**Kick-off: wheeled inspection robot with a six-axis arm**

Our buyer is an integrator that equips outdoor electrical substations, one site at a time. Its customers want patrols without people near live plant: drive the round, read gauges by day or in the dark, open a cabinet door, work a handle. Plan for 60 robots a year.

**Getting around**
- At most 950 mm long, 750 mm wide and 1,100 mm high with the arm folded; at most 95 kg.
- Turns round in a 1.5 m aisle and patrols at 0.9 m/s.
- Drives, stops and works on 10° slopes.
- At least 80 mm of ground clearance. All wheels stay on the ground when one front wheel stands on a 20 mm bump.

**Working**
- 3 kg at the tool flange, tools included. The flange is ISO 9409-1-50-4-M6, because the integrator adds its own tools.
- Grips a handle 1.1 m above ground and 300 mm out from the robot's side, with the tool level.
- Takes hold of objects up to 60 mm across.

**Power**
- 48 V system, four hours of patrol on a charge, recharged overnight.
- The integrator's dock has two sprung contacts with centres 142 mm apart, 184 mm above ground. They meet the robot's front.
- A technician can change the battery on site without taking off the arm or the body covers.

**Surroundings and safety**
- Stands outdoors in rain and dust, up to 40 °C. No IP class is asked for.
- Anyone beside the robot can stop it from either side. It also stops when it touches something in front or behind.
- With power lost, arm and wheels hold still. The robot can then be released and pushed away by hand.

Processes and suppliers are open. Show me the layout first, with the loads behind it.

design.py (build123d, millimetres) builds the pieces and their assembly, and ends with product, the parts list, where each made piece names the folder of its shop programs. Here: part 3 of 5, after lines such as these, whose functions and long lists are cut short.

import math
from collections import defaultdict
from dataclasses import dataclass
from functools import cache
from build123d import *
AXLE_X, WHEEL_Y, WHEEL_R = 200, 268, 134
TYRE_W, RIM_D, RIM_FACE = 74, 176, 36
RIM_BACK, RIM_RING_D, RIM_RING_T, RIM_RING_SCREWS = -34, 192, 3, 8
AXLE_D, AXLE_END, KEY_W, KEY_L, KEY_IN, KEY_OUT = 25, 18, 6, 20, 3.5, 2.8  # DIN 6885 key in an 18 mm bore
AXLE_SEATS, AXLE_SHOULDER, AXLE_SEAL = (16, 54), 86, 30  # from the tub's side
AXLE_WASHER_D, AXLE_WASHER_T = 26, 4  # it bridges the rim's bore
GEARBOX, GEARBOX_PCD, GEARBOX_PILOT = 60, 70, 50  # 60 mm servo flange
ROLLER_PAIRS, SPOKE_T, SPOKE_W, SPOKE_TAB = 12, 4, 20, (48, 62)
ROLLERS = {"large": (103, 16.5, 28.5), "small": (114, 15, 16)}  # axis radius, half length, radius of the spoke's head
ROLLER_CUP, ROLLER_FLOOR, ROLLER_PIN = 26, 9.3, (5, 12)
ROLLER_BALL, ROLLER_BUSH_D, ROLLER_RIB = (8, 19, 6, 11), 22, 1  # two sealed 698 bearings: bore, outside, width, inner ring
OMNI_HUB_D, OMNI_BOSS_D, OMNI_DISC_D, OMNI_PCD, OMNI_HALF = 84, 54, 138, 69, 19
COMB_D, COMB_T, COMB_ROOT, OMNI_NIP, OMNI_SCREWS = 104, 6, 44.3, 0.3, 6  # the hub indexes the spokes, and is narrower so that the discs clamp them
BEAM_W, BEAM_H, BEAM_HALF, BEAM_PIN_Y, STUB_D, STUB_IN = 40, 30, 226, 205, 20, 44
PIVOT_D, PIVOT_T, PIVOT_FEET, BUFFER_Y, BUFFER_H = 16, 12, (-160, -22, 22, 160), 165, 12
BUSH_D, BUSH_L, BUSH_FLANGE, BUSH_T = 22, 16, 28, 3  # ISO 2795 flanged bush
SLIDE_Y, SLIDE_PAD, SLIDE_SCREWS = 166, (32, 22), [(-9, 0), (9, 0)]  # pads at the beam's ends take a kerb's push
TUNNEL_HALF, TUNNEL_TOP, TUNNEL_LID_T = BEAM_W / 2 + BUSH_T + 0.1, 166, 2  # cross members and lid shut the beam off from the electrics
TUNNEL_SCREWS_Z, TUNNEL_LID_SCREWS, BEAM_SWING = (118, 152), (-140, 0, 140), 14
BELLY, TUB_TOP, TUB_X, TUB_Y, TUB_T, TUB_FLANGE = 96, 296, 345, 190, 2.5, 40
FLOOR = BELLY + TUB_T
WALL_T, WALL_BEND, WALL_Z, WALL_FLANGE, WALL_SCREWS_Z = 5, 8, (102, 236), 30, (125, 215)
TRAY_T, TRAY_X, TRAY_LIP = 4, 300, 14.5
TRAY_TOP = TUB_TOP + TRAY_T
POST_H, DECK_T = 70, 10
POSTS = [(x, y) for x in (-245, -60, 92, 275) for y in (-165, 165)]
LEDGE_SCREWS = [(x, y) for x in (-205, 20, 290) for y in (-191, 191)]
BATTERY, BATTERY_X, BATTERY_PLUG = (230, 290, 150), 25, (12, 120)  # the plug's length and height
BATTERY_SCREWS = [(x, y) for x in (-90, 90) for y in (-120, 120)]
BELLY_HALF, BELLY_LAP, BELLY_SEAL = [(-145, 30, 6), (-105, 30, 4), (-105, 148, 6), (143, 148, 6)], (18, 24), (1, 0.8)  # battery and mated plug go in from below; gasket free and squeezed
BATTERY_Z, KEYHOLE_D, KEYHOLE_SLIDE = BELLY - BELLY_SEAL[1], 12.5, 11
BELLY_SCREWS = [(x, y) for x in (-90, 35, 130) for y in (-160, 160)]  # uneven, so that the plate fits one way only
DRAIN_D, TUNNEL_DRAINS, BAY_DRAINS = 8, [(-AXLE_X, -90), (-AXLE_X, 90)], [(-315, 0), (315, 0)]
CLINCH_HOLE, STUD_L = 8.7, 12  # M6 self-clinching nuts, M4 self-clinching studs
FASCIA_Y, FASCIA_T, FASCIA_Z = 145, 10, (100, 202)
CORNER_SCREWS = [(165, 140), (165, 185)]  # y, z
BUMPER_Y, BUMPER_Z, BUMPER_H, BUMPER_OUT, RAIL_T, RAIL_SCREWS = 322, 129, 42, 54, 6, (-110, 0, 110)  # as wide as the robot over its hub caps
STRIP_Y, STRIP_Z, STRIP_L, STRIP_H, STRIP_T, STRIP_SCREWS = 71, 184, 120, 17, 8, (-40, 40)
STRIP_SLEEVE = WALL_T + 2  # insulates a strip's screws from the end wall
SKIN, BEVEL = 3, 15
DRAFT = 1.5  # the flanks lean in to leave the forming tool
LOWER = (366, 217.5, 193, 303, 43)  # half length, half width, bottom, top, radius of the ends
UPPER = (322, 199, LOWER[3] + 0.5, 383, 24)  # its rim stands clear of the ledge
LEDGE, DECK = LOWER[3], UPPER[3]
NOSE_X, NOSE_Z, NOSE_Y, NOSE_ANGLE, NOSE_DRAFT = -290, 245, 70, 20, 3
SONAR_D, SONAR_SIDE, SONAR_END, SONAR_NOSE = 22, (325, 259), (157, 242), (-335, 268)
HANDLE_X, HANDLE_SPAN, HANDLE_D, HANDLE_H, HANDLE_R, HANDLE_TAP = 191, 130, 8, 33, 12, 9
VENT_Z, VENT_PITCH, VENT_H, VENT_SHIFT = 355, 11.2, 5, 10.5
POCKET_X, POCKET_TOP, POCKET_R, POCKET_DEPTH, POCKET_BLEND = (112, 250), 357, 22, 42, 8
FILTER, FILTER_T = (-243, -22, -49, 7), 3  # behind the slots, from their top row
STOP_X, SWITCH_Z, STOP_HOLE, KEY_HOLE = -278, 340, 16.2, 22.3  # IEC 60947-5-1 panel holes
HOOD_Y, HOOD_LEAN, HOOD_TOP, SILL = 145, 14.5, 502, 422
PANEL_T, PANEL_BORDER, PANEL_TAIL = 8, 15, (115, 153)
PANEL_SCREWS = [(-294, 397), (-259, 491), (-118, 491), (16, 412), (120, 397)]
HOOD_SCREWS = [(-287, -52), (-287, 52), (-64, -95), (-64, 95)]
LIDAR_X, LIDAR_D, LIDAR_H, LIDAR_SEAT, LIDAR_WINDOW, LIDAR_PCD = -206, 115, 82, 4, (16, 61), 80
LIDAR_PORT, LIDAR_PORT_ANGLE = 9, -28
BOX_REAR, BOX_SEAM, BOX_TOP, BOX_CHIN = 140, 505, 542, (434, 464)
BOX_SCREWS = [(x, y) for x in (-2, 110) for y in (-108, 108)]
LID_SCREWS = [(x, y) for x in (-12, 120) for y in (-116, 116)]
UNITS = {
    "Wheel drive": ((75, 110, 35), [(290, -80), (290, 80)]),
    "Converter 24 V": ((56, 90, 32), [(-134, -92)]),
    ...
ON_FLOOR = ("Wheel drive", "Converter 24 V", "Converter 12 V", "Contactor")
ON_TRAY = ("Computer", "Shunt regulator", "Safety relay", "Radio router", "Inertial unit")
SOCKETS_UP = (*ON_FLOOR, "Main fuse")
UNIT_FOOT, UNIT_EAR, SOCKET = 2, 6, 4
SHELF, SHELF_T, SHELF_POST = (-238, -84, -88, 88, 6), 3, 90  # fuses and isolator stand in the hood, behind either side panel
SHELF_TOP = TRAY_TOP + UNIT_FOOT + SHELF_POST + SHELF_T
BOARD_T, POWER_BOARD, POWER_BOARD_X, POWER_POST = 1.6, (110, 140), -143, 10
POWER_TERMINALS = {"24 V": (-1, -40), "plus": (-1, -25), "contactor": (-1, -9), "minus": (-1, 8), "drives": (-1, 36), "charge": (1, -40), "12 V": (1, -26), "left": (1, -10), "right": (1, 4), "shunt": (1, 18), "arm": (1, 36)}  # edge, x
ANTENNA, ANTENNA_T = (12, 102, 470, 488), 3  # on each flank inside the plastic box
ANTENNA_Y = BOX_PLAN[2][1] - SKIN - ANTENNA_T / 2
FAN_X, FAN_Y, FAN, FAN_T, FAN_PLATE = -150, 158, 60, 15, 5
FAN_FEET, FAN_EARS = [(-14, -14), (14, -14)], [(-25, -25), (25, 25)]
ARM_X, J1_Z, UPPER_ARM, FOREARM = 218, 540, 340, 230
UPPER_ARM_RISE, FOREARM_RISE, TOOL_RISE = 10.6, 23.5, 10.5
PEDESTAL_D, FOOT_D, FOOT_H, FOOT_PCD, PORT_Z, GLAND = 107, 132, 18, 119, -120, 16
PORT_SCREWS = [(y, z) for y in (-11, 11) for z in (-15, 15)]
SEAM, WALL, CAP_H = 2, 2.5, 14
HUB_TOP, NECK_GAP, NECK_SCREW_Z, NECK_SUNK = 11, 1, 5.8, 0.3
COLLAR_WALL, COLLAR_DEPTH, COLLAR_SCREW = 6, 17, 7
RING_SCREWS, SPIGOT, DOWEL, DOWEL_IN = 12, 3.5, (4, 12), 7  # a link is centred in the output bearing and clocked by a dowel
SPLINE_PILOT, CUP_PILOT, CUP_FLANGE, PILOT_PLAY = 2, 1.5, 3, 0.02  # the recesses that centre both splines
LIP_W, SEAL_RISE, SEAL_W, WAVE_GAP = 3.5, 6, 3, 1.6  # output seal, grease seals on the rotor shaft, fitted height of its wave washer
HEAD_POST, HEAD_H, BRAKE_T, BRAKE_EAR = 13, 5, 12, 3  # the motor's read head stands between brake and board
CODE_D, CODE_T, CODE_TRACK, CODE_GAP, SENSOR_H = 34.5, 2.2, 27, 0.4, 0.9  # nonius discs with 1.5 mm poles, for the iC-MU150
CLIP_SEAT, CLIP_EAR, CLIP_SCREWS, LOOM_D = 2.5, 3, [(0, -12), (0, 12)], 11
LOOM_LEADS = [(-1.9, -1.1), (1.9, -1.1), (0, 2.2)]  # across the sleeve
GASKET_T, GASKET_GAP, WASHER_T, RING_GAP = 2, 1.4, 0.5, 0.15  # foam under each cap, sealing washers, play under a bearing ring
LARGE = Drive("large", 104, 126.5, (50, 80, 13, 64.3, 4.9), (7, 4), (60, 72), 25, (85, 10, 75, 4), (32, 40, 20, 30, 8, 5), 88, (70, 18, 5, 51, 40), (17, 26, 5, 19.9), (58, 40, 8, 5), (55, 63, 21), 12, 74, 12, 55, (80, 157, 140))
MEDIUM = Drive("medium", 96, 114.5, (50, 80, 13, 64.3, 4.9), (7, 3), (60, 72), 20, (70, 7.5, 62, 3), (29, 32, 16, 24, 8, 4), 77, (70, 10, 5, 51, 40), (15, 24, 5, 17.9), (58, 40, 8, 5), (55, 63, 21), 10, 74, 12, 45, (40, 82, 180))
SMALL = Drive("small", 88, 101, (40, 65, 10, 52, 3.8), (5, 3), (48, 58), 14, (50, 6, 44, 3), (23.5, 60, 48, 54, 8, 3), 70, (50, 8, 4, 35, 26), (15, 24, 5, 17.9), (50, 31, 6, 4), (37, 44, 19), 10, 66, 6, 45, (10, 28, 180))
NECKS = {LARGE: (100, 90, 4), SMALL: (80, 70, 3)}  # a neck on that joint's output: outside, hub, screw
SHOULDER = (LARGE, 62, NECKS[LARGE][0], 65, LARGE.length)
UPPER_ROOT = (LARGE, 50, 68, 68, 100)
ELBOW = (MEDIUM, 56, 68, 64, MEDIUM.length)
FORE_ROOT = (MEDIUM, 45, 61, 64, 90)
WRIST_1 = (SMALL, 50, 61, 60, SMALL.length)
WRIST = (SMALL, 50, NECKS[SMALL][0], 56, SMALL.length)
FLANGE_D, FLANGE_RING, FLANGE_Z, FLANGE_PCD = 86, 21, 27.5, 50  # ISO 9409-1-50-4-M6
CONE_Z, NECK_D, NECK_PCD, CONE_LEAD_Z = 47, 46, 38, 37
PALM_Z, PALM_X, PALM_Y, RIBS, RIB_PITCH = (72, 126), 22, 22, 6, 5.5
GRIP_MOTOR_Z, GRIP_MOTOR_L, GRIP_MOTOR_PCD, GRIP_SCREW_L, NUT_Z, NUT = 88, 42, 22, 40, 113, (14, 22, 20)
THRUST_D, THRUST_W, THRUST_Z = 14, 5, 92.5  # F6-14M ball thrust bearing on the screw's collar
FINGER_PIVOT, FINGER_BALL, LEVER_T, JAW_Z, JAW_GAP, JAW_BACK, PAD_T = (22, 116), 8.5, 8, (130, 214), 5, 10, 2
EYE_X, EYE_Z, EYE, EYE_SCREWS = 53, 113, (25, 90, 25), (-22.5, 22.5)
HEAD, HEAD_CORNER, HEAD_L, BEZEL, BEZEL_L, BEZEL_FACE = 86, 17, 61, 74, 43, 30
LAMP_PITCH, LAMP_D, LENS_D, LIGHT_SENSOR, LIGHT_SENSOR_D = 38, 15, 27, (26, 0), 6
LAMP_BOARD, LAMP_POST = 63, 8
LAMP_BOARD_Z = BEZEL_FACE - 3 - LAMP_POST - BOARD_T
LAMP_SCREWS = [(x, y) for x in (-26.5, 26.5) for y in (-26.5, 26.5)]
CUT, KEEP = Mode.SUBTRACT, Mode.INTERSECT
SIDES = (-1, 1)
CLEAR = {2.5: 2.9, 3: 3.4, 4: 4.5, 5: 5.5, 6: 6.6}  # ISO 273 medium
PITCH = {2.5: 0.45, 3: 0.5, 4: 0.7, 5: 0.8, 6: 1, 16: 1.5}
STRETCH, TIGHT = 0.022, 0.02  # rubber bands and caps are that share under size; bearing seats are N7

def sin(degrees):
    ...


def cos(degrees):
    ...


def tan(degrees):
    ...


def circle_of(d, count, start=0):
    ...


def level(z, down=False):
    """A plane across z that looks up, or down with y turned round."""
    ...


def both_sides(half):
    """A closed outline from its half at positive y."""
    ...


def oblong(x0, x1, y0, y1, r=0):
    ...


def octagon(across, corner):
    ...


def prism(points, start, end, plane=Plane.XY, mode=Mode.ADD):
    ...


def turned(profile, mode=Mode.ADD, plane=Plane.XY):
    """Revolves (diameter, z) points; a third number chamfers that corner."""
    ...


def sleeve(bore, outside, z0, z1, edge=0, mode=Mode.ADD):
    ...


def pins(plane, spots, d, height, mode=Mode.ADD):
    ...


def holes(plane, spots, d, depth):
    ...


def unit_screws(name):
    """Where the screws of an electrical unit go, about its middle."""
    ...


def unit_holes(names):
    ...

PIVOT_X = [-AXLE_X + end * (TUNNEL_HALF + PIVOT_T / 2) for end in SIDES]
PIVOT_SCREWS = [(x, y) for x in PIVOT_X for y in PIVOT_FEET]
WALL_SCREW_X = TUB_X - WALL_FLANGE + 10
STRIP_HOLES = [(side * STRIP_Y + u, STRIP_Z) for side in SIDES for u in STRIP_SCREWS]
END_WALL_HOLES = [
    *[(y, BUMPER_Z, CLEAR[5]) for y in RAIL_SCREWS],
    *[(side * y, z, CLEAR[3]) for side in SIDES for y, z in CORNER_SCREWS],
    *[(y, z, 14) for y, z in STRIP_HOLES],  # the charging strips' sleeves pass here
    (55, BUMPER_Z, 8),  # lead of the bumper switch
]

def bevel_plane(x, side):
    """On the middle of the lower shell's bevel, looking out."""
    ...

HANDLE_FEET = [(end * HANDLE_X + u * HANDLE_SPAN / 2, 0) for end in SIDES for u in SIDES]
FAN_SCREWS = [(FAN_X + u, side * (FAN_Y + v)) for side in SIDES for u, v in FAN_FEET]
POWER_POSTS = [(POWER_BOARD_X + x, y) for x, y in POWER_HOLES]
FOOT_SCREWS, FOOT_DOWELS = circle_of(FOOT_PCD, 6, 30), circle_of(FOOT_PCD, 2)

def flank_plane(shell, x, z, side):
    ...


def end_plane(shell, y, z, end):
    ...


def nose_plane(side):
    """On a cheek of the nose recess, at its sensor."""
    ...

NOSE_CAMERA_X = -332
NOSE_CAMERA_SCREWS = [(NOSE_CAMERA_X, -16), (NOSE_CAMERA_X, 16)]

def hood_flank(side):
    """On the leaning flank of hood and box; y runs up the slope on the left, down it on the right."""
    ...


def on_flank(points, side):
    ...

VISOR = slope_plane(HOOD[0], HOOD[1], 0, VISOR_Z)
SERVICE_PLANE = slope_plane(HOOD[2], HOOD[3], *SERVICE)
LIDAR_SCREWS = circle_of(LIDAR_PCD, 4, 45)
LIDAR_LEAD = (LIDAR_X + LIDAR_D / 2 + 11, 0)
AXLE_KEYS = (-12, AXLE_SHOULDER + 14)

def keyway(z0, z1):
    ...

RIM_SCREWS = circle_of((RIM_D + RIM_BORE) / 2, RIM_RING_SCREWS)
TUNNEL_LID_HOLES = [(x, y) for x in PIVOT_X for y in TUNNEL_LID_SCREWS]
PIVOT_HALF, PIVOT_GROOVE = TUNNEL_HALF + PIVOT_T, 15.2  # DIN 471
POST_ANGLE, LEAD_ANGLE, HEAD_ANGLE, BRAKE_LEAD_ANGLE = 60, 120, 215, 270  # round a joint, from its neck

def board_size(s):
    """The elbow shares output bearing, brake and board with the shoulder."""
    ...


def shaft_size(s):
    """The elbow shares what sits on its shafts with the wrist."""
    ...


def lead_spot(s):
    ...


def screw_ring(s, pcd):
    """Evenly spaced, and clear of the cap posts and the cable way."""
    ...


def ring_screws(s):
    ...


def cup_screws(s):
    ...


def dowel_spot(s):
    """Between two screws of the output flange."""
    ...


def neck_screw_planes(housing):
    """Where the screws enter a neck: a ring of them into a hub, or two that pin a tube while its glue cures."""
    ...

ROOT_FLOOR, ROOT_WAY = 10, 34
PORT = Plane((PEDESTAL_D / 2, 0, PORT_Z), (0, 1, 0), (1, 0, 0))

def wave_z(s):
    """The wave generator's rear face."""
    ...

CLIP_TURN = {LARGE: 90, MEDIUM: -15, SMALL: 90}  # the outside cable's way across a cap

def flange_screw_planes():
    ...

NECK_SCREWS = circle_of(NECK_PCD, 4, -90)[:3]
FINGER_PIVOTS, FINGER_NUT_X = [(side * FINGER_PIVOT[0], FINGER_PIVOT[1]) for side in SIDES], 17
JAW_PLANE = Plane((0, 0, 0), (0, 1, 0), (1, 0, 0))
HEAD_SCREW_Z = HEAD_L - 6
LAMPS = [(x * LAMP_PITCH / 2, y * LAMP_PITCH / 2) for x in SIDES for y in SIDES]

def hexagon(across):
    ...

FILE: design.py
def sockets(name):
    """Where a unit's sockets lie across it."""
    count = max(UNITS[name][0][1] // 25, 1)
    return [(k - (count - 1) / 2) * 22 for k in range(count)]


def make_unit(name):
    """A boxed electrical unit on a foot, finned if it is large. Its sockets look up, or to both ends."""
    length, width, height = UNITS[name][0]
    with BuildPart() as unit:
        prism(oblong(-length / 2, length / 2, -width / 2 - 2 * UNIT_EAR, width / 2 + 2 * UNIT_EAR, 3), 0, UNIT_FOOT)
        prism(oblong(-length / 2, length / 2, -width / 2, width / 2, 2), 0, height)
        if width > 85:
            with Locations((0, 0, height)), GridLocations(0, 8, 1, int(width / 8) - 1):
                Box(length, 5, 12, mode=CUT)
        with Locations(*[(0, y, height - 2 if name in SOCKETS_UP else height / 2) for y in sockets(name)]):
            Box(18 if name in SOCKETS_UP else length + 2 * SOCKET, 18, 4 + 2 * SOCKET)
        holes(level(UNIT_FOOT), unit_screws(name), CLEAR[4], UNIT_FOOT)
    return unit.part


def make_battery():
    (length, width, height), (out, z) = BATTERY, BATTERY_PLUG
    with BuildPart() as battery:
        prism(oblong(-length / 2, length / 2, 0, height, 5), -width / 2, width / 2, Plane.XZ)
        prism(oblong(-length / 2 - out, 0, -20, 20, 3), z - 10, z + 10)  # power and data plug
        holes(level(0, down=True), BATTERY_SCREWS, 6, 10)
    return battery.part


def make_gear_motor():
    """Servo, brake, encoder and planetary gearbox; z = 0 is its flange."""
    half = GEARBOX / 2
    with BuildPart() as motor:
        prism(octagon(GEARBOX, 2), -12, 0)
        pins(level(-62), [(0, 0)], GEARBOX - 1, 50)
        prism(octagon(GEARBOX, 6), -158, -62)
        prism(octagon(GEARBOX - 6, 9), -180, -158)
        prism(oblong(half - 2, half + 12, -10, 10, 2), -150, -120)
        pins(level(0), [(0, 0)], GEARBOX_PILOT, 5)
        holes(level(5), [(0, 0)], 30.4, 32)
        holes(level(0), circle_of(GEARBOX_PCD, 4, 45), 5, 12)
    return motor.part


def make_gear_motor_output():
    with BuildPart() as output:
        sleeve(AXLE_END, 30, -26.8, 5)
        keyway(-27, 5)
    return output.part


def make_fan():
    with BuildPart() as fan:
        prism(oblong(-FAN / 2, FAN / 2, -FAN / 2, FAN / 2, 4), 0, FAN_T)
        holes(level(FAN_T), [(0, 0)], FAN - 3, FAN_T)
        pins(level(0), [(0, 0)], 29, FAN_T - 1)
        with Locations((0, 0, 1)), PolarLocations(FAN / 3, 3):
            Box(FAN / 3, 3, 2)
        with Locations((0, 0, 8.5)), PolarLocations(20.5, 7):
            Box(14, 12, 1, rotation=(40, 0, 0))
        holes(level(FAN_T), [(u * 25, v * 25) for u in SIDES for v in SIDES], CLEAR[3], FAN_T)
    return fan.part


def make_sonar():
    with BuildPart() as sonar:
        turned([(0, -14), (SONAR_D - 0.5, -14), (SONAR_D - 0.5, 0), (27, 0), (26, 1.5), (17, 1.5), (16, 0.3), (15, 0.3), (15, 1.2), (0, 1.2)])
    return sonar.part


def make_stop_button():
    with BuildPart() as button:
        turned([(0, -30), (15.5, -30), (15.5, -12), (16, -12), (16, 0), (22, 0), (22, 5), (15, 5), (15, 8), (29, 8), (30, 10), (30, 18), (26, 21), (0, 22)])
    return button.part


def make_key_switch():
    with BuildPart() as switch:
        turned([(0, -40), (21, -40), (21, -12), (22, -12), (22, 0), (29, 0), (28, 5), (19, 6), (19, 9), (0, 9)])
    return switch.part


def make_switch_key():
    """The key with its spare, which hangs from it."""
    with BuildPart() as key:
        prism(oblong(-10, 10, 9, 30, 5), -2.5, 2.5, Plane.XZ)
        prism(oblong(-2, 2, -18, 0), 24, 26)
        prism(oblong(-36, -16, 16, 34, 5), -2.5, 2.5, Plane.YZ)
        prism(oblong(-52, -35, 22, 28, 1), -1, 1, Plane.YZ)
    return key.part


def make_nut(thread, across, height):
    with BuildPart() as nut:
        prism(hexagon(across), 0, height)
        holes(level(height), [(0, 0)], thread, height)
    return nut.part


def make_clinch_nut():
    with BuildPart() as nut:
        turned([(6, -0.9), (CLINCH_HOLE, -0.9), (CLINCH_HOLE, 0), (11, 0), (11, 4), (6, 4)])
    return nut.part


def make_clinch_stud():
    with BuildPart() as stud:
        turned([(0, 0), (4, 0), (4, STUD_L, 0.48), (0, STUD_L)])
    return stud.part


def make_lock_nut(thread, across, height):
    with BuildPart() as nut:
        prism(hexagon(across), 0, 0.7 * height)
        pins(level(0), [(0, 0)], across - 0.3, height)
        holes(level(height), [(0, 0)], thread, height)
    return nut.part


def make_service_socket():
    with BuildPart() as socket:
        turned([(0, -22), (24, -22), (24, 0), (36, 0), (36, 3), (28, 3), (28, 14), (0, 14)])
    return socket.part


def make_service_cap():
    bore = 28 * (1 - STRETCH)
    with BuildPart() as cap:
        turned([(bore, 11), (35, 11), (35, 20, 2), (0, 20), (0, 14), (bore, 14)])
        prism(oblong(-26, -16, -4, 4), 14, 17)
    return cap.part


def make_gland():
    """Its halves close round the leads; the insert has a slit hole for each."""
    with BuildPart() as gland:
        turned([(0, -8), (GLAND, -8), (GLAND, 0), (19, 0), (19, 15, 2), (0, 15)])
        prism(hexagon(20), 0, 3.5)
        holes(level(15), LOOM_LEADS, 3.1, 23)
    return gland.part


def make_grommet(sheet):
    with BuildPart() as grommet:
        turned([(3.5, -sheet - 1.5), (8, -sheet - 1.5), (9.4, -sheet), (8, -sheet), (8, 0), (11, 0), (11, 1.5, 0.5), (3.5, 1.5)])
    return grommet.part


def make_lidar():
    z0, z1 = LIDAR_WINDOW
    with BuildPart() as lidar:
        turned([(0, 0), (LIDAR_D, 0, 1), (LIDAR_D, z0), (LIDAR_D - 8, z0), (LIDAR_D - 8, z1), (LIDAR_D, z1), (LIDAR_D, LIDAR_H, 3), (0, LIDAR_H)])
        holes(level(0, down=True), LIDAR_SCREWS, 4, 8)
        (x, y), = circle_of(LIDAR_D, 1, LIDAR_PORT_ANGLE)
        holes(Plane((x, y, z0 / 2), z_dir=(x, y, 0)), [(0, 0)], LIDAR_PORT, 5)
    return lidar.part


def make_nose_camera():
    with BuildPart() as camera:
        prism(both_sides([(-27, 16), (-19, 27), (38, 27)]), 0, 40)
        chamfer(camera.edges().group_by(Axis.Z)[-1], 2)
        prism([(14, 40), (38, 40), (38, 14)], -27, 27, Plane.XZ, CUT)
        prism(oblong(-11, 11, 5, 35, 3), -27, -25.5, Plane.YZ, CUT)
        pins(Plane.YZ.offset(-27), [(0, 20)], 11, 2)
        holes(level(0, down=True), [(0, y) for _, y in NOSE_CAMERA_SCREWS], 3, 7)
    return camera.part


def make_depth_camera():
    x, y, z = EYE
    with BuildPart() as camera:
        prism(oblong(-x / 2, x / 2, -y / 2, y / 2, 8), 0, z)
        prism(oblong(-x / 2 + 3, x / 2 - 3, -y / 2 + 3, y / 2 - 3, 6), z - 1, z, mode=CUT)
        holes(level(0, down=True), [(0, u) for u in EYE_SCREWS], 3, 6)
    return camera.part


def make_depth_camera_glass():
    x, y, z = EYE
    with BuildPart() as glass:
        prism(oblong(-x / 2 + 3, x / 2 - 3, -y / 2 + 3, y / 2 - 3, 6), z - 1, z)
        holes(level(z), [(0, u) for u in (-30, -12, 16, 31)], 10, 0.6)
    return glass.part


def make_head_camera():
    """A board camera; its lens barrel passes through the lamp board."""
    with BuildPart() as camera:
        prism(oblong(-16, 16, -16, 16, 2), -18, 0)
        pins(level(0), [(0, 0)], 16.6, BEZEL_FACE - LAMP_BOARD_Z - 3)
    return camera.part


def make_grip_motor():
    with BuildPart() as motor:
        turned([(0, -GRIP_MOTOR_L), (27, -GRIP_MOTOR_L, 1), (27, -26), (28, -26), (28, 0), (10, 0), (10, 2), (6.2, 2), (6.2, -10), (0, -10)])
        holes(level(0), circle_of(GRIP_MOTOR_PCD, 2), 3, 6)
    return motor.part


def make_thrust_ring(runner):
    """The shaft washer with balls and cage, or the housing washer."""
    with BuildPart() as ring:
        if runner:
            sleeve(6, THRUST_D - 0.2, 0, THRUST_W - 1.6, 0.2)
        else:
            sleeve(6.2, THRUST_D, THRUST_W - 1.55, THRUST_W, 0.2)
    return ring.part


def make_grip_screw():
    collar = THRUST_Z - GRIP_MOTOR_Z
    with BuildPart() as screw:
        turned([(0, -9.8), (6, -9.8), (6, collar - 2), (12, collar - 2), (12, collar), (6, collar), (6, GRIP_SCREW_L, 0.7), (0, GRIP_SCREW_L)])
    return screw.part


def make_lidar_window():
    with BuildPart() as window:
        sleeve(LIDAR_D - 8, LIDAR_D - 1, *LIDAR_WINDOW)
    return window.part


def make_bumper_switch():
    with BuildPart() as strip:
        prism(oblong(0, 4, -4.8, 4.8), -BUMPER_Y + 1, BUMPER_Y - 1, Plane.XZ)
    return strip.part


# ======== Where every copy lies, and the order in which it is put there

X, Y, Z = Vector(1, 0, 0), Vector(0, 1, 0), Vector(0, 0, 1)
HOME, FLIP = Location(), Rot(180, 0, 0)
SIDE_NAMES = {-1: "left", 1: "right"}
places, bodies = defaultdict(list), defaultdict(list, base=[])
joins, joints, couples, drives, loops, stops, cables = [], [], [], [], [], [], []


def frame(origin, z, x):
    return Plane(origin, x_dir=x, z_dir=z).location


def spot(at, point=(0, 0, 0)):
    return [round(v, 3) for v in (at * Pos(point)).position]


def way(at, direction=Z):
    return [round(v, 6) for v in (at * Pos(direction)).position - at.position]


def place(piece, at, body):
    places[piece].append(at)
    bodies[body].append(f"{piece}-{len(places[piece])}")
    return bodies[body][-1]


def hinge(name, on, moves, at, **words):
    joints.append({"name": name, "type": "hinge", "on": on, "moves": moves, "at": spot(at), "axis": way(at), **words})

class Bench:
    """A group that is built aside, in the coordinates of its place; its pieces belong to one body unless another is named."""

    def __init__(self, name, at=HOME, body="base"):
        self.name, self.at, self.body, self.steps = name, at, body, []

    def step(self, names, come, travel=400, **words):
        self.steps.append({"put": names, **({"from": way(self.at, come), "travel": travel} if self.steps and not words else words)})

    def put(self, piece, at=HOME, come=Z, body=None, on=None, how="glue", **words):
        name = place(piece, self.at * at, body or self.body)
        self.step([name], come, **words)
        if on:
            joins.append([name, on, how])
        return name

    def unit(self, parts, at=HOME, come=Z, **words):
        """The parts of a bought unit, each with its body, in one step."""
        names = [place(piece, self.at * at, body) for piece, body in parts]
        self.step(names, come, **words)
        return names

    def bearing(self, size, at, come, inner, outer):
        return self.unit([(f"Bearing {size} inner", inner), (f"Bearing {size} outer", outer)], at, come)

    def screws(self, piece, plane, spots=((0, 0),), body=None, sunk=0, travel=400, **words):
        names = [place(piece, self.at * plane.location * Pos(x, y, -sunk), body or self.body) for x, y in spots]
        self.step(names, plane.z_dir, travel, **words)
        return names

    def take(self, other, come=Z, travel=400):
        self.steps.append({"group": other.name, "steps": other.steps})
        self.steps.append({"put": ["@" + other.name], **({"from": way(self.at, come), "travel": travel} if len(self.steps) > 1 else {})})


def wheel_frame(x, side):
    return frame((x, side * WHEEL_Y, WHEEL_R), side * Y, X)


def roller_unit(wheel, kind, number, angle):
    body = f"{wheel.body} roller {number}"
    unit = Bench(body + " unit", wheel.at * Rot(0, 0, angle) * Rot(90, 0, 0), wheel.body)
    axis, ends = Pos(ROLLERS[kind][0], 0, 0), ((HOME, Z), (FLIP, -Z))
    spoke = unit.put(f"Spoke {kind}")
    bush = unit.put("Roller bush", axis, on=spoke, how="press")
    for turn, come in ends:
        joins.append([unit.bearing(698, axis * turn * Pos(0, 0, ROLLER_RIB / 2), come, body, wheel.body)[1], bush, "press"])
    for turn, come in ends:
        core = unit.put(f"Roller core {kind}", axis * turn, come, body)
        if turn is HOME:
            unit.put("Roller pin", axis * Pos(0, 0, -ROLLER_PIN[1] / 2), -Z, body)
        unit.put(f"Roller {kind}", axis * turn, come, body, on=core)
    hinge(body, wheel.body, body, unit.at * axis)
    wheel.take(unit, (cos(angle), sin(angle), 0), 150)


def omni_wheel(side):
    name = SIDE_NAMES[side] + " omni"
    wheel = Bench(name + " wheel", wheel_frame(-AXLE_X, side), name)
    hub = wheel.put("Omni hub")
    for turn, come in ((HOME, Z), (FLIP, -Z)):
        joins.append([wheel.bearing(6004, turn * Pos(0, 0, OMNI_HALF - 12), come, "beam", name)[1], hub, "press"])
    for half, kind in enumerate(ROLLERS):
        for k in range(ROLLER_PAIRS):
            roller_unit(wheel, kind, 2 * k + half + 1, (k + half / 2) * 360 / ROLLER_PAIRS)
    for turn, come in ((Rot(0, 0, 180 / OMNI_SCREWS) * FLIP, -Z), (HOME, Z)):
        disc = wheel.put("Omni disc", turn * Pos(0, 0, SPOKE_W / 2), come)
        wheel.screws("Button screw M4x12", Plane(turn).offset(SPOKE_W / 2 + SPOKE_T), circle_of(OMNI_PCD, OMNI_SCREWS))
    wheel.put("Stub axle", Rot(0, 0, -90 * side), body="beam")
    wheel.put("Stub spacer", come=-Z, body="beam")
    wheel.put("Omni cover", on=disc, how="snap")
    hinge(name, "beam", name, wheel_frame(-AXLE_X, side) * (HOME if side < 0 else FLIP))
    return wheel


def beam_seat(robot):
    """Cross members, buffers and lid go in from the open nose."""
    for x in PIVOT_X[::-1]:
        robot.put("Cross member", frame((x, 0, WHEEL_R), X, Y), path=[[0, 0, 30], [-300, 0, 0]])
    robot.screws("Button screw M6x12", level(BELLY, down=True), PIVOT_SCREWS)
    for side in SIDES:
        robot.screws("Button screw M6x12", Plane(frame((0, side * TUB_Y, 0), side * Y, X)), [(x, -side * z) for x in PIVOT_X for z in TUNNEL_SCREWS_Z])
    pads = [robot.put("Beam buffer", Pos(-AXLE_X, side * BUFFER_Y, FLOOR), on="Tub-1", path=[[0, 0, 90], [-300, 0, 0]]) for side in SIDES]
    robot.put("Tunnel lid", Pos(0, 0, TUNNEL_TOP), path=[[0, 0, 20], [-300, 0, 0]])
    robot.screws("Button screw M4x8", level(TUNNEL_TOP + TUNNEL_LID_T), TUNNEL_LID_HOLES)
    return pads


def front_axle(robot, pads):
    pivot = frame((-AXLE_X, 0, WHEEL_R), X, Y)
    beam = Bench("front beam", pivot, "beam")
    bar = beam.put("Beam", frame((0, 0, 0), Y, Z))
    for turn, come in ((HOME, Z), (FLIP, -Z)):
        beam.put("Pivot bush", turn * Pos(0, 0, BEAM_W / 2), come, on=bar, how="press")
        for side in SIDES:
            pad = turn * Pos(side * SLIDE_Y, 0, BEAM_W / 2)
            beam.put("Slide pad", pad, come)
            beam.screws("Sunk screw M3x12", Plane(pad).offset(BUSH_T), SLIDE_SCREWS, sunk=NECK_SUNK)
    robot.take(beam, -Y, 600)
    pin = robot.put("Pivot pin", pivot, path=[[-80, 0, 0], [0, 0, 300]])
    robot.put("Circlip 16", pivot * Pos(0, 0, PIVOT_HALF + 0.15), on=pin, how="snap", in_place="opened")
    for side in SIDES:
        robot.take(omni_wheel(side), side * Y)
        robot.screws("Cap screw M6x20", level(WHEEL_R + BEAM_H / 2), [(-AXLE_X, side * BEAM_PIN_Y)], "beam")
    rock = round(math.degrees(math.atan((WHEEL_R - BEAM_H / 2 - FLOOR - BUFFER_H) / (BUFFER_Y + 10))), 1)
    hinge("beam", "base", "beam", pivot, range=[-rock, rock], holds_by="load")
    stops.extend({"joint": "beam", "at": -side * rock, "between": [bar, pad]} for side, pad in zip(SIDES, pads))


def drive_wheel(robot, side):
    name = SIDE_NAMES[side] + " wheel"
    wall = frame((AXLE_X, side * TUB_Y, WHEEL_R), side * Y, X)
    inner, outer = AXLE_SEATS
    motor = robot.unit([("Gear motor", "base"), ("Gear motor output", name)], wall * Pos(0, 0, -TUB_T), path=[[0, -6 * side, 0], [-90, 0, 0], [0, -45 * side, 0], [0, 0, 300]])
    hub = Bench(name + " axle", wall, name)
    axle = hub.put("Drive axle")
    rings = [hub.bearing(6005, Pos(0, 0, outer), -Z, name, "base")]
    housing = hub.put("Axle housing", come=-Z, body="base")
    rings.append(hub.bearing(6005, Pos(0, 0, inner), -Z, name, "base"))
    joins.extend([ring, piece, "press"] for pair in rings for ring, piece in zip(pair, (axle, housing)))
    hub.put("Circlip 25", Pos(0, 0, inner - 1.25), in_place="opened")
    hub.put("Axle seal", level(outer + 19.5, down=True).location, body="base", on=housing, how="press")
    for z in AXLE_KEYS:
        hub.put("Axle key", Pos(0, 0, z), X)
    robot.take(hub, side * Y)
    robot.screws("Cap screw M5x20", Plane(wall).offset(8), circle_of(GEARBOX_PCD, 4, 45))
    wheel = Bench(name + " with tyre", wheel_frame(AXLE_X, side), name)
    rim = wheel.put("Rim")
    wheel.put("Tyre", come=-Z, on=rim)  # stretched on, and bonded against creep
    wheel.put("Rim ring", Pos(0, 0, RIM_BACK - RIM_RING_T), -Z)
    wheel.screws("Button screw M3x10", level(RIM_BACK - RIM_RING_T, down=True), RIM_SCREWS)
    robot.take(wheel, side * Y)
    robot.put("Axle washer", wheel.at * Pos(0, 0, RIM_FACE), side * Y, name)
    robot.screws("Button screw M6x16", Plane(wheel.at).offset(RIM_FACE + AXLE_WASHER_T), body=name)
    robot.put("Hub cap", wheel.at, side * Y, name, on=rim, how="snap")
    hinge(name, "base", name, wheel.at * (HOME if side < 0 else FLIP))
    drives.append({"joint": name, "by": motor, "rated": 15, "peak": 40, "speed": 450, "brake": True})


def chassis_end(robot, end):
    at = HOME if end > 0 else Rot(0, 0, 180)
    label = "rear" if end > 0 else "front"
    inside = Plane(at * frame((TUB_X - WALL_T, 0, 0), -X, -Y))
    robot.put("End seal", at * Pos(0, 0, FLOOR), end * X, on="Tub-1")
    robot.put("End wall", at, end * X)
    robot.put("Grommet", at * frame((TUB_X, *END_WALL_HOLES[-1][:2]), X, Y), end * X)
    for side in SIDES:
        robot.screws("Button screw M5x8", Plane(frame((0, side * TUB_Y, 0), side * Y, X)), [(end * WALL_SCREW_X, -side * z) for z in WALL_SCREWS_Z])
    for side in SIDES:
        robot.put("Corner " + "BA"[side > 0], at, end * X)
        robot.screws("Tapping screw 2.9x13", inside, [(-side * y, z) for y, z in CORNER_SCREWS], path=[way(at, -X * 25), way(at, -Y * side * 40), [0, 0, 300]])
    fascia = Bench(label + " fascia", at)
    fascia.put(label.capitalize() + " fascia")
    if end < 0:
        for side in SIDES:
            fascia.put("Charging strip", frame((TUB_X + FASCIA_T - 1, side * STRIP_Y, STRIP_Z), X, Y), X)
        fascia.screws("Cap screw M4x20", Plane(frame((TUB_X - STRIP_SLEEVE, 0, 0), -X, -Y)), STRIP_HOLES)
    robot.take(fascia, end * X)
    bumper = Bench(label + " bumper", at * Pos(TUB_X + FASCIA_T + RAIL_T, 0, BUMPER_Z))
    rail = bumper.put("Bumper rail", frame((-RAIL_T, 0, 0), X, Y))
    bumper.put("Bumper switch", come=X, on=rail)
    bumper.put("Bumper", come=X, on=rail)
    robot.take(bumper, end * X)
    robot.screws("Cap screw M5x20", inside, [(y, BUMPER_Z) for y in RAIL_SCREWS], path=[way(at, -X * 30), [0, 0, 300]])


def electrics(robot, names, z, fastener):
    for name in names:
        for x, y in UNITS[name][1]:
            robot.put(name, Pos(x, y, z))
        robot.screws(fastener, level(z + UNIT_FOOT), unit_holes([name]))


def tub_with_fasteners(robot):
    """The sheet is too thin to tap: nuts and studs are clinched into it."""
    tub = robot.put("Tub")
    for x, y in POSTS:
        robot.put("Clinch nut M6", Pos(x, y, TUB_TOP - TUB_T) * FLIP, on=tub, how="press", path=[[0, 0, -20], [0, -y, 0], [0, 0, 100]])
    for x, y in BELLY_SCREWS:
        robot.put("Clinch nut M6", Pos(x, y, FLOOR), on=tub, how="press", path=[[0, 0, 20], [0, -y, 0], [0, 0, 300]])
    for x, y in unit_holes(ON_FLOOR):
        robot.put("Clinch stud M4", Pos(x, y, BELLY), -Z, on=tub, how="press")
    for x, y in BAY_DRAINS:
        robot.put("Drain valve", Pos(x, y, BELLY) * FLIP, -Z)


def battery_from_below(robot):
    """It is plugged in under the robot, on slack leads, and the plug rises with it."""
    under = level(BATTERY_Z - TUB_T, down=True)
    robot.put("Belly gasket", Pos(0, 0, BELLY - BELLY_SEAL[0]), -Z, on="Tub-1")
    pack = Bench("battery on its plate")
    pack.put("Belly plate", Pos(under.origin))
    pack.put("Battery", Pos(BATTERY_X, 0, BATTERY_Z))
    pack.screws("Button screw M6x10", under, [(BATTERY_X + x, y) for x, y in BATTERY_SCREWS])
    robot.take(pack, -Z)
    robot.screws("Button screw M6x16", under, BELLY_SCREWS)


def lower_body():
    bench = Bench("lower body")
    shell = bench.put("Lower shell")
    for side in SIDES:
        inside = flank_plane(LOWER, 0, LOWER[2], side).offset(-SKIN)
        bench.put("Arch trim", frame(inside.origin, -inside.z_dir, side * X), -Z, on=shell)
        faces = [flank_plane(LOWER, end * SONAR_SIDE[0], SONAR_SIDE[1], side) for end in SIDES]
        faces += [end_plane(LOWER, side * SONAR_END[0], SONAR_END[1], end) for end in SIDES] + [nose_plane(side)]
        for face in faces:
            bench.put("Sonar", face.location, face.z_dir, on=shell)
    bench.put("Nose camera", Pos(NOSE_CAMERA_X, 0, NOSE_Z))
    bench.screws("Cap screw M3x8", level(NOSE_Z - SKIN, down=True), NOSE_CAMERA_SCREWS)
    bench.put("Tray", come=-Z)
    bench.screws("Button screw M4x8", level(LEDGE), LEDGE_SCREWS)
    for side in SIDES:
        bevel = bevel_plane(0, side)
        for end in SIDES:
            bench.put("Handle", bevel.location * Pos(end * HANDLE_X, 0, -SKIN), bevel.z_dir)
        bench.screws("Cap screw M4x12", Plane(bevel.offset(-SKIN - TRAY_T).location * FLIP), HANDLE_FEET)
    return bench


def tray_and_deck(robot):
    robot.put("Computer", Pos(*UNITS["Computer"][1][0], TRAY_TOP))
    robot.screws("Shelf post", level(TRAY_TOP + UNIT_FOOT), unit_holes(["Computer"]))
    electrics(robot, ON_TRAY[1:], TRAY_TOP, "Button screw M4x6")
    for side in SIDES:
        fan = Bench(SIDE_NAMES[side] + " fan", frame((FAN_X, side * FAN_Y, TRAY_TOP), Z, side * X))
        middle = frame((0, 0, FAN / 2 + 5), Y, X)
        fan.put("Fan bracket")
        fan.put("Fan", middle, Y)
        fan.screws("Cap screw M3x25", Plane(middle).offset(FAN_T), [(x, -y) for x, y in FAN_EARS])
        fan.screws("Nut M3", Plane(middle * FLIP).offset(FAN_PLATE), FAN_EARS)
        robot.take(fan)
    robot.screws("Button screw M4x8", level(TRAY_TOP + 3), FAN_SCREWS)
    robot.screws("Deck post", level(TRAY_TOP), POSTS)
    robot.put("Deck", Pos(0, 0, TRAY_TOP + POST_H))
    robot.screws("Sunk screw M6x20", level(DECK - SKIN), POSTS, sunk=0.1)


def fuse_shelf(robot):
    robot.put("Fuse shelf", Pos(0, 0, SHELF_TOP - SHELF_T))
    robot.screws("Button screw M4x8", level(SHELF_TOP), unit_holes(["Computer"]))
    electrics(robot, ["Main fuse"], SHELF_TOP, "Button screw M4x6")
    robot.screws("Standoff M3x10", level(SHELF_TOP), POWER_POSTS)
    robot.put("Power board", Pos(POWER_BOARD_X, 0, SHELF_TOP + POWER_POST))
    robot.screws("Cap screw M3x8", level(SHELF_TOP + POWER_POST + BOARD_T), POWER_POSTS)


def upper_body():
    bench = Bench("upper body")
    shell = bench.put("Upper shell")
    panels = [(["Stop button"], 16, flank_plane(UPPER, STOP_X, SWITCH_Z, side)) for side in SIDES] + [(["Key switch", "Switch key"], 22, end_plane(UPPER, 0, SWITCH_Z, -1))]
    for pieces, thread, face in panels:
        bench.unit([(piece, "base") for piece in pieces], face.location, face.z_dir)
        bench.put(f"Panel nut M{thread}", face.offset(-SKIN - 4).location, path=[list(face.z_dir * -45), [0, 0, -100]])
    for side in SIDES:
        inside = flank_plane(UPPER, sum(POCKET_X) / 2, LEDGE, side).offset(-SKIN)
        bench.put("Side pocket", frame(inside.origin, inside.z_dir, -side * X), -Z, on=shell)
        lean = Pos(flank_plane(UPPER, 0, VENT_Z, side).offset(-SKIN - FILTER_T * (side < 0)).origin) * Rot(side * DRAFT, 0, 0)
        bench.put("Vent filter", lean, on=shell, path=[[0, -20 * side, 0], [0, 0, -100]])
    return bench


def hood_and_box(robot):
    bench = Bench("hood with lidar")
    hood = bench.put("Hood")
    bench.put("Lidar seat", Pos(LIDAR_X, 0, HOOD_TOP))
    lidar = Pos(LIDAR_X, 0, HOOD_TOP + LIDAR_SEAT)
    bench.unit([("Lidar", "base"), ("Lidar window", "base")], lidar)
    bench.screws("Cap screw M4x12", level(HOOD_TOP - SKIN, down=True), [(LIDAR_X + u, v) for u, v in LIDAR_SCREWS])
    bench.put("Lidar cowl", Pos(*LIDAR_LEAD, HOOD_TOP), on=hood)
    socket = bench.put("Service socket", SERVICE_PLANE.location, SERVICE_PLANE.z_dir)
    bench.put("Panel nut M24", SERVICE_PLANE.offset(-SKIN - 4).location, path=[list(SERVICE_PLANE.z_dir * -30), [0, 0, -150]])
    bench.put("Service cap", SERVICE_PLANE.location, SERVICE_PLANE.z_dir, on=socket, how="press")
    robot.take(bench)
    robot.screws("Button screw M5x12", level(DECK + SKIN), HOOD_SCREWS)
    robot.put("Visor", VISOR.location, VISOR.z_dir, on=hood)
    electrics(robot, ["Arm controller"], DECK, "Button screw M4x12")
    box = robot.put("Box")
    for side in SIDES:
        robot.put("Antenna", Pos(0, side * ANTENNA_Y + ANTENNA_T / 2, 0), on=box)
    robot.screws("Button screw M5x12", level(DECK + SKIN), BOX_SCREWS)
    robot.put("Box lid", Pos(0, 0, BOX_SEAM))
    robot.screws("Tapping screw 2.9x13", level(BOX_SEAM + SKIN), LID_SCREWS)
    for side in SIDES:
        flank = hood_flank(side)
        robot.put("Hood panel " + SIDE_NAMES[side], flank.location, flank.z_dir)
        robot.screws("Tapping screw 2.9x16", flank.offset(PANEL_T), on_flank(PANEL_SCREWS, side))


# The six joints' seams, each with z toward its output and x toward its housing's neck
ALONG_UPPER = Vector(-cos(UPPER_ARM_RISE), 0, sin(UPPER_ARM_RISE))
ALONG_FORE = Vector(cos(FOREARM_RISE), 0, sin(FOREARM_RISE))
ALONG_TOOL = Vector(cos(TOOL_RISE), 0, sin(TOOL_RISE))
WRIST_UP = ALONG_TOOL.cross(Y)
J1 = frame((ARM_X, 0, J1_Z), Z, X)
J2 = frame(J1.position + Z * (NECK_GAP + SHOULDER[3]) - Y * SHOULDER[1], -Y, -Z)
J3 = frame(J2.position + ALONG_UPPER * UPPER_ARM + Y * (ELBOW[1] - UPPER_ROOT[1]), Y, -ALONG_UPPER)
J4 = frame(J3.position + ALONG_FORE * FOREARM + Y * (FORE_ROOT[1] + WRIST_1[1]), Y, -ALONG_FORE)
J5 = frame(J4.position + Y * (NECK_GAP + WRIST[3]) + WRIST_UP * WRIST[1], WRIST_UP, -Y)
J6 = frame(J5.position + WRIST_UP * (NECK_GAP + WRIST[3]) + ALONG_TOOL * WRIST[1], ALONG_TOOL, -WRIST_UP)
UPPER_ROOT_AT, FORE_ROOT_AT = frame(J2.position, Y, ALONG_UPPER), frame(J3.position, -Y, ALONG_FORE)
TOOL = frame(J6.position, ALONG_TOOL, WRIST_UP)
FOLD, LEAN = 180 - UPPER_ARM_RISE - FOREARM_RISE, 90 - UPPER_ARM_RISE
AXES = {  # size, seam, the way the next link points, fixed link, moving link, range from the pose
    "J1": (LARGE, J1, X, "base", "shoulder", [-170, 170]),
    "J2": (LARGE, J2, ALONG_UPPER, "shoulder", "upper arm", [-170 - LEAN, 170 - LEAN]),
    "J3": (MEDIUM, J3, ALONG_FORE, "upper arm", "forearm", [-165 - FOLD, 165 - FOLD]),
    "J4": (SMALL, J4, WRIST_UP, "forearm", "wrist 2", [-170, 170]),
    "J5": (SMALL, J5, ALONG_TOOL, "wrist 2", "wrist 3", [-170, 170]),
    "J6": (SMALL, J6, WRIST_UP, "wrist 3", "tool", [-170, 170]),
}


def drive_cartridge(axis, clock):
    """Gear, motor, brake, encoders and board of one joint, built on the gear plate."""
    s, at, _, fixed, moving, _ = AXES[axis]
    rotor, size, ball = axis + " rotor", s.name, {17: 6803, 15: 6802}[s.ball[0]]
    tail, bore, posts = board_size(s), shaft_size(s), circle_of(s.brake[1], 3, POST_ANGLE)
    drive, spindle, motor = Bench(axis + " drive", at, fixed), Bench(axis + " spindle", at, rotor), Bench(axis + " motor", at, fixed)
    output = Bench(axis + " output", at * clock, moving)
    shaft = spindle.put(f"Rotor shaft {size}")
    magnets = spindle.put(f"Rotor {size}", on=shaft)
    case = motor.put(f"Motor case {size}")
    inner, outer = motor.bearing(ball, Pos(0, 0, s.z_wall - s.ball[2]), Z, rotor, fixed)
    joins.extend([[inner, shaft, "press"], [outer, case, "glue"]])
    motor.put(f"Lead bush {tail}", Pos(*lead_spot(s), s.z_brake), on=case)
    stator = motor.put(f"Stator {size}", on=case)
    flange = output.put(f"Output flange {size}")
    output.put("Output dowel", Pos(*dowel_spot(s)[0], s.z_output - DOWEL_IN), on=flange, how="press")
    output.put(f"Grease seal {bore}", level(s.z_spring + SEAL_W, down=True).location, -Z, on=flange, how="press")
    tube = output.put(f"Cable tube {size}", come=-Z, on=flange)
    output.put(f"Wave washer {bore}", Pos(0, 0, s.z_spring - WAVE_GAP / 2), -Z)
    spline = output.put(f"Circular spline {size}", come=-Z)
    output.screws("Cap screw M4x16" if s is LARGE else "Cap screw M3x12", level(s.z_spline - s.spline[1], down=True), screw_ring(s, s.spline[2]))
    plate = drive.put(f"Gear plate {size}")
    drive.put(f"Grease seal {bore}", Pos(0, 0, s.z_seal), -Z, on=plate, how="press")
    drive.put(f"Flexspline {size}")
    drive.screws(f"Cap screw M{s.cup[5]}x{8 if s is SMALL else 10}", level(s.z_cup + CUP_FLANGE), cup_screws(s))
    drive.take(spindle, -Z)
    drive.put(f"Circlip {s.ball[0]}", Pos(0, 0, wave_z(s) - 1), body=rotor, in_place="opened")
    cam = drive.put(f"Wave generator {size}", body=rotor, on=shaft, how="press")
    joins.append([drive.bearing(ball, Pos(0, 0, s.z_spline), Z, rotor, moving)[0], shaft, "press"])
    drive.take(motor, -Z)
    drive.screws(f"Standoff M3x{s.cap_post}", level(s.z_posts, down=True), circle_of(s.pcd, 3, POST_ANGLE))
    drive.put(f"Brake hub {size}", come=-Z, body=rotor, on=shaft, how="press")  # while the shaft's other end can still be backed up
    drive.take(output)
    drive.unit([(f"Brake {tail}", fixed), (f"Brake disc {tail}", rotor)], Pos(0, 0, s.z_brake), -Z)
    drive.screws(f"Standoff M3x{HEAD_POST}", level(s.z_brake - BRAKE_EAR, down=True), posts)
    # The code rings lie in two planes, each with its own sensor, and a steel back between them
    drive.put(f"Motor code ring {bore}", Pos(0, 0, s.z_code - CODE_T), -Z, rotor, on=shaft)
    drive.put(f"Read head {tail}", Pos(0, 0, s.z_head), -Z)
    drive.put(f"Joint code ring {bore}", Pos(0, 0, s.z_board), -Z, moving, on=tube)
    drive.put(f"Joint board {tail}", level(s.z_board, down=True).location, -Z)
    drive.screws("Cap screw M3x12", level(s.z_board - BOARD_T, down=True), posts)
    hinge(rotor, fixed, rotor, at)
    couples.append({"follows": rotor, "drive": axis, "ratio": 101, "between": [cam, spline], "unit": True})
    drives.append({"joint": axis, "by": [stator, magnets], **dict(zip(("rated", "peak", "speed"), s.torque)), "brake": True})
    return drive


def arm_joint(axis, housing):
    s, at, onward, fixed, moving, travel = AXES[axis]
    clock = at.inverse() * frame(at.position, way(at), onward)
    joint = Bench(axis + " joint", at, fixed)
    hinge(axis, fixed, moving, at, range=travel)
    joint.housing = joint.put(housing)
    tail = board_size(s)
    joint.unit([(f"Cross bearing {tail} outer", fixed), (f"Cross bearing {tail} inner", moving)], Pos(0, 0, s.z_bearing))
    ring = joint.put(f"Bearing ring {s.name}")
    joint.screws(f"Sunk screw M{s.ring[1]}x{12 if s is SMALL else 16}", level(0), ring_screws(s), sunk=0.1)
    joint.put(f"Lip seal {tail}", Pos(0, 0, -LIP_W - 0.5), on=ring, how="press")
    joint.take(drive_cartridge(axis, clock), -Z)
    joint.screws(f"Cap screw M3x{12 if s is SMALL else 16}", level(s.z_posts, down=True), screw_ring(s, s.case_pcd))
    if axis not in ("J2", "J3"):
        _, pcd, count, screw = s.output
        joint.put(f"Output hub {s.name}", clock, body=moving)
        joint.screws(f"Cap screw M{screw}x25", Plane(clock).offset(HUB_TOP - screw - 1.5), circle_of(pcd, count), moving)
    return joint


def close_barrel(bench, housing, at, body, clip=False):
    """A cap goes on when its joint is mounted and wired."""
    s, length = housing[0], housing[4]
    rear = Plane(at * level(-length, down=True).location)
    bench.put(f"Cap gasket {s.name}", rear.location, rear.z_dir, body, travel=60)
    bench.put(f"{'Clip' if clip else 'Joint'} cap {s.name}", rear.location, rear.z_dir, body, travel=60)
    for piece, z in (("Sealing washer", 4), ("Cap screw M3x10", 4 + WASHER_T)):
        bench.screws(piece, rear.offset(z), circle_of(s.pcd, 3, POST_ANGLE), body, travel=60)
    if clip:
        seat = rear.offset(CAP_H + CLIP_SEAT).location * Rot(0, 0, CLIP_TURN[s])
        bench.put("Cable clip", seat, rear.z_dir, body, travel=40)
        bench.screws("Tapping screw 2.9x9.5", Plane(seat).offset(CLIP_EAR), CLIP_SCREWS, body, travel=40)


def neck_screws(bench, planes, at, screw, body):
    for plane in planes:
        bench.screws(screw, Plane(bench.at.inverse() * at * plane.location), body=body, sunk=NECK_SUNK, travel=80)


def on_hub(arm, joint, housing, before):
    """Sets a housing's neck on the hub before it, and stretches the band over its screws."""
    s, seam = AXES[before][:2]
    arm.take(joint, way(seam), 200)
    neck_screws(arm, neck_screw_planes(housing), joint.at, f"Sunk screw M{NECKS[s][2]}x12", joint.body)
    # The band waits, stretched, on the barrel, and is rolled back over the screws
    arm.put(f"Neck band {s.name}", seam * Pos(0, 0, NECK_GAP), body=joint.body, on=joint.housing, how="press", in_place="opened")


def link(arm, name, root, at, end, axis, piece):
    """A root, a tube and the housing of the next joint; it is screwed to the output before it."""
    s, body = root[0], name.lower()
    bench = Bench(body + " link", at, body)
    barrel = bench.put(name + " root")
    bench.put(f"Seam seal {s.name}", Pos(0, 0, -SEAM), on=barrel)
    tube = bench.put(name + " tube", frame((root[3] - COLLAR_DEPTH, 0, -root[1]), X, Z), X, on=barrel)
    joint = arm_joint(axis, piece)
    bench.take(joint, X)
    joins.append([tube, joint.housing, "glue"])
    neck_screws(bench, neck_screw_planes(root), at, "Sunk screw M4x10", body)
    neck_screws(bench, neck_screw_planes(end), joint.at, "Sunk screw M4x10", body)
    arm.take(bench, way(at, -Z))
    arm.screws("Cap screw M5x30", Plane(at * level(-ROOT_FLOOR, down=True).location), circle_of(s.output[1], s.output[2]), body)


def camera_head(arm):
    rear, body = Plane(J6 * level(-SMALL.length, down=True).location), "wrist 3"
    arm.put("Cap gasket small", rear.location, rear.z_dir, body, travel=100)
    arm.put("Head", rear.location, rear.z_dir, body, travel=100)
    arm.screws("Cap screw M3x10", rear.offset(4), circle_of(SMALL.pcd, 3, POST_ANGLE), body, travel=100)
    front = Bench("camera front", rear.offset(HEAD_L).location, body)
    bezel = front.put("Bezel")
    front.put("Bezel gasket", Pos(0, 0, -GASKET_T), -Z, on=bezel)
    for piece, spots in (("Lamp lens", LAMPS), ("Camera window", [(0, 0)]), ("Sensor window", [LIGHT_SENSOR])):
        for x, y in spots:
            front.put(piece, Pos(x, y, BEZEL_FACE - 2), on=bezel)
    lamps = Bench("lamp board with camera", front.at, body)
    board = lamps.put("Lamp board", Pos(0, 0, LAMP_BOARD_Z))
    lamps.screws(f"Standoff M3x{LAMP_POST}", level(LAMP_BOARD_Z + BOARD_T), LAMP_SCREWS)
    lamps.screws("Nut M3", level(LAMP_BOARD_Z, down=True), LAMP_SCREWS)
    lamps.put("Head camera", Pos(0, 0, LAMP_BOARD_Z), -Z, on=board)
    front.take(lamps, -Z)
    front.screws("Button screw M3x8", level(BEZEL_FACE), LAMP_SCREWS)
    arm.take(front, rear.z_dir, 100)
    for side in SIDES:
        flank = Plane(J6 * Plane((0, side * HEAD / 2, -SMALL.length - HEAD_SCREW_Z), z_dir=side * Y).location)
        arm.screws("Sealing washer", flank, body=body, travel=60)
        arm.screws("Tapping screw 2.9x9.5", flank.offset(WASHER_T), body=body, travel=60)


def gripper(arm):
    ahead = way(TOOL)
    flange = arm.put("Tool flange", TOOL, ahead, "tool")
    neck_screws(arm, flange_screw_planes(), TOOL, "Sunk screw M3x12", "tool")
    arm.put("Neck band small", TOOL * Pos(0, 0, NECK_GAP), body="tool", on=flange, how="press", in_place="opened")
    arm.put("Flange plug", TOOL * Pos(0, 0, HUB_TOP + 1), ahead, "tool", on=flange, how="press")
    arm.put("Tool dowel", TOOL * Pos(FLANGE_PCD / 2, 0, FLANGE_Z - 6), ahead, "tool")
    arm.put("Gripper cone", TOOL, ahead, "tool")
    arm.screws("Cap screw M6x12", Plane(TOOL).offset(FLANGE_Z + 4), circle_of(FLANGE_PCD, 4, 45), "tool")
    palm = Bench("gripper palm", TOOL, "tool")
    palm.put("Gripper body")
    palm.unit([("Thrust bearing seat", "tool"), ("Thrust bearing runner", "grip screw")], Pos(0, 0, THRUST_Z), -Z)  # the grip's pull stays out of the gear motor
    motor = palm.unit([("Grip motor", "tool"), ("Grip screw", "grip screw")], Pos(0, 0, GRIP_MOTOR_Z), -Z)
    palm.screws("Cap screw M3x8", level(GRIP_MOTOR_Z + 4), circle_of(GRIP_MOTOR_PCD, 2))
    nut = palm.put("Gripper nut", frame((0, 0, NUT_Z), X, Y), body="grip nut")
    palm.unit([("Depth camera", "tool"), ("Depth camera glass", "tool")], Pos(EYE_X, 0, EYE_Z - EYE[2]))
    palm.screws("Cap screw M3x8", level(EYE_Z - EYE[2] - 4, down=True), [(EYE_X, u) for u in EYE_SCREWS])
    arm.take(palm, ahead)
    arm.screws("Cap screw M3x16", Plane(TOOL).offset(CONE_Z + 10), NECK_SCREWS, "tool")
    for side in SIDES:
        name = SIDE_NAMES[side] + " finger"
        finger = Bench(name + " with jaw", TOOL * frame((0, 0, 0), Z, side * Y) * Rot(90, 0, 0), name)
        lever = finger.put("Finger lever")
        jaw = finger.put("Jaw", come=-X, on=lever)
        finger.put("Jaw pad", (Pos(JAW_GAP, 0, 0) * JAW_PLANE.location), -X, on=jaw)
        arm.take(finger, way(finger.at, X), 150)
        pivot = TOOL * frame((0, side * FINGER_PIVOT[0], FINGER_PIVOT[1]), -side * X, Z)
        arm.put("Lock nut M4", TOOL * frame((FINGER_NUT_X, side * FINGER_PIVOT[0], FINGER_PIVOT[1]), X, Y), body="tool", path=[way(TOOL, X * 9), way(TOOL, Z * 120)])
        arm.screws("Cap screw M4x45", Plane(TOOL * frame((-PALM_X, side * FINGER_PIVOT[0], FINGER_PIVOT[1]), -X, Y)), body="tool", travel=60)
        hinge(name, "tool", name, pivot, range=[-1, 24])
        loops.append({"between": ["grip nut", name], "type": "slot", "at": spot(TOOL, (0, side * FINGER_BALL, NUT_Z)), "axis": way(TOOL, X), "along": way(TOOL, Y)})
    hinge("grip", "tool", "grip screw", TOOL, range=[-GRIP_OPEN * 360, GRIP_SHUT * 360])
    joints.append({"name": "grip nut", "type": "slide", "on": "tool", "moves": "grip nut", "at": spot(TOOL, (0, 0, NUT_Z)), "axis": ahead, "range": [-GRIP_SHUT, GRIP_OPEN]})
    couples.append({"follows": "grip nut", "drive": "grip", "ratio": -PITCH[6] / 360, "between": [nut, motor[1]]})
    drives.append({"joint": "grip", "by": motor, "rated": 0.6, "peak": 1, "speed": 1500})


GRIP_SHUT, GRIP_OPEN = 0.2, 5.6  # travel of the nut: the pads meet at their tips, and open to 82

def pedestal_and_shoulder(robot):
    joint = arm_joint("J1", "Pedestal")
    joint.put("Port plate", PORT.location, X)
    joint.screws("Button screw M3x10", PORT.offset(4), PORT_SCREWS)
    joint.put("Cable gland", PORT.offset(4).location, X)
    for u, v in FOOT_DOWELS:
        robot.put("Foot dowel", Pos(ARM_X + u, v, DECK - SKIN - DECK_T), on="Deck-1", how="press")
    robot.take(joint)
    robot.screws("Cap screw M5x16", level(DECK - SKIN + 8), [(ARM_X + u, v) for u, v in FOOT_SCREWS])
    robot.put("Foot seal", Pos(ARM_X, 0, DECK - SKIN / 2), on=joint.housing, how="press", in_place="opened")
    shoulder = arm_joint("J2", "Shoulder housing")
    on_hub(robot, shoulder, SHOULDER, "J1")


def arm_above_shoulder(robot):
    link(robot, "Upper arm", UPPER_ROOT, UPPER_ROOT_AT, ELBOW, "J3", "Elbow housing")
    link(robot, "Forearm", FORE_ROOT, FORE_ROOT_AT, WRIST_1, "J4", "Forearm end housing")
    on_hub(robot, arm_joint("J5", "Wrist housing"), WRIST, "J4")
    on_hub(robot, arm_joint("J6", "Wrist housing"), WRIST, "J5")
    close_barrel(robot, SHOULDER, J2, "shoulder", clip=True)
    close_barrel(robot, UPPER_ROOT, UPPER_ROOT_AT, "upper arm")
    close_barrel(robot, ELBOW, J3, "upper arm")
    close_barrel(robot, FORE_ROOT, FORE_ROOT_AT, "forearm", clip=True)
    close_barrel(robot, WRIST_1, J4, "forearm")
    close_barrel(robot, WRIST, J5, "wrist 2", clip=True)
    gripper(robot)
    camera_head(robot)


def build():
    robot = Bench("robot")
    tub_with_fasteners(robot)
    pads = beam_seat(robot)
    for end in SIDES:
        chassis_end(robot, end)
    front_axle(robot, pads)
    for side in SIDES:
        drive_wheel(robot, side)
    electrics(robot, ON_FLOOR, FLOOR, "Lock nut M4")
    robot.take(lower_body())
    tray_and_deck(robot)
    robot.take(upper_body())
    fuse_shelf(robot)
    pedestal_and_shoulder(robot)
    hood_and_box(robot)
    arm_above_shoulder(robot)
    battery_from_below(robot)
    return robot.steps


def copies(piece, shape):
    return [shape.moved(at) for at in places[piece]]


def tapped(d, plane, spots, depth, pitch=None, male=False):
    """The threads of a bought part, from a plane inward."""
    return [{"male": male, "d": d, "pitch": pitch or PITCH[d], "from": spot(plane.location, (x, y, 0)), "to": spot(plane.location, (x, y, -depth))} for x, y in spots]


def standoff_threads(d, height, stud):
    return tapped(d, level(0), [(0, 0)], stud, male=True) + tapped(d, level(height), [(0, 0)], min(3 * d, height - 2))


def made(name, material, finish):
    return {name: {"folder": name.lower().replace(" ", "_"), "material": material, "finish": finish}}


def bought(name, what, material=None, finish=None, grams=None, threads=None, flexible=False):
    words = {"bought": what, "material": material, "finish": finish, "grams": grams, "threads": threads, "flexible": flexible}
    return {name: {key: value for key, value in words.items() if value}}


# ======== Cables

def lead(d, *way_points, finish="black rubber", bend=4):
    """Runs straight from corner to corner, with bends of so many diameters. A link's name says who carries the corners after it."""
    corners, links, body = [], [], "base"
    for p in way_points:
        if isinstance(p, str):
            body = p
        else:
            corners.append(Vector(p))
            links.append(body)
    runs = [b - a for a, b in zip(corners, corners[1:])]
    ways = [run.normalized() for run in runs]
    sharp = [0, *[tan(u.get_angle(v) / 2) for u, v in zip(ways, ways[1:])], 0]
    room = [(run.length - 0.2) / max(a + b, 1e-6) for run, a, b in zip(runs, sharp, sharp[1:])]
    through = [(links[0], corners[0], ways[0])]
    for k, (u, v) in enumerate(zip(ways, ways[1:]), 1):
        r = min(bend * d, room[k - 1], room[k])
        middle = corners[k] + (v - u).normalized() * r * (math.hypot(1, sharp[k]) - 1) if sharp[k] > 0.01 else corners[k]
        arc = [(corners[k] - u * r * sharp[k], u), (middle, (u + v).normalized()), (corners[k] + v * r * sharp[k], v)]
        through += [(links[k], *p) for p in (arc if sharp[k] > 0.01 else arc[1:2]) if (p[0] - through[-1][1]).length > 0.5]
    through = [p for p in through if (p[1] - corners[-1]).length > 0.5] + [(links[-1], corners[-1], ways[-1])]
    cables.append({"d": d, "finish": finish, "through": [[link, spot(HOME, p), way(HOME, u)] for link, p, u in through]})


def plug(name, socket, end=0, out=22, copy=0, aside=0):
    """A unit's socket, and the corner in front of it."""
    (length, _, height), stands = UNITS[name]
    z = FLOOR if name in ON_FLOOR else TRAY_TOP if name in ON_TRAY else SHELF_TOP if name == "Main fuse" else DECK
    foot = Vector(*stands[copy], z) + Y * (sockets(name)[socket] + aside)
    face, ahead = (foot + Vector(end * (length / 2 + SOCKET), 0, height / 2), X * end) if end else (foot + Z * (height + SOCKET), Z)
    return [face, face + ahead * out]


def into(corners):
    return corners[::-1]


def terminal(name, turn_at, aside=0):
    """From a terminal of the power board, past the shelf's edge, and up or down to a height."""
    edge, x = POWER_TERMINALS[name]
    face = Vector(POWER_BOARD_X + x + aside, edge * (POWER_BOARD[1] / 2 - 2), SHELF_TOP + POWER_POST + 7)
    corner = face + Y * edge * 30
    return [face, corner, Vector(corner.X, corner.Y, turn_at)]


def behind(plane, depth, out, aside=(0, 0, 0)):
    """The back of a part that sits in a panel, and the corner behind it."""
    return [plane.origin - plane.z_dir * u + Vector(aside) for u in (depth, depth + out)]


def within(at, *points):
    return [spot(at, p) for p in points]


BATTERY_SOCKET = (BATTERY_X - BATTERY[0] / 2 - BATTERY_PLUG[0], BATTERY_Z + BATTERY_PLUG[1])  # x, z
MAIN_D = 5.5  # single silicone cores of 8 mm2


def battery_loop(y):
    """Slack, so that the pack comes out of the belly before it is unplugged."""
    x, z = BATTERY_SOCKET
    return [(-135, y, z + 46), (-270, y, z + 46), (-270, y, z), (x, y, z)]
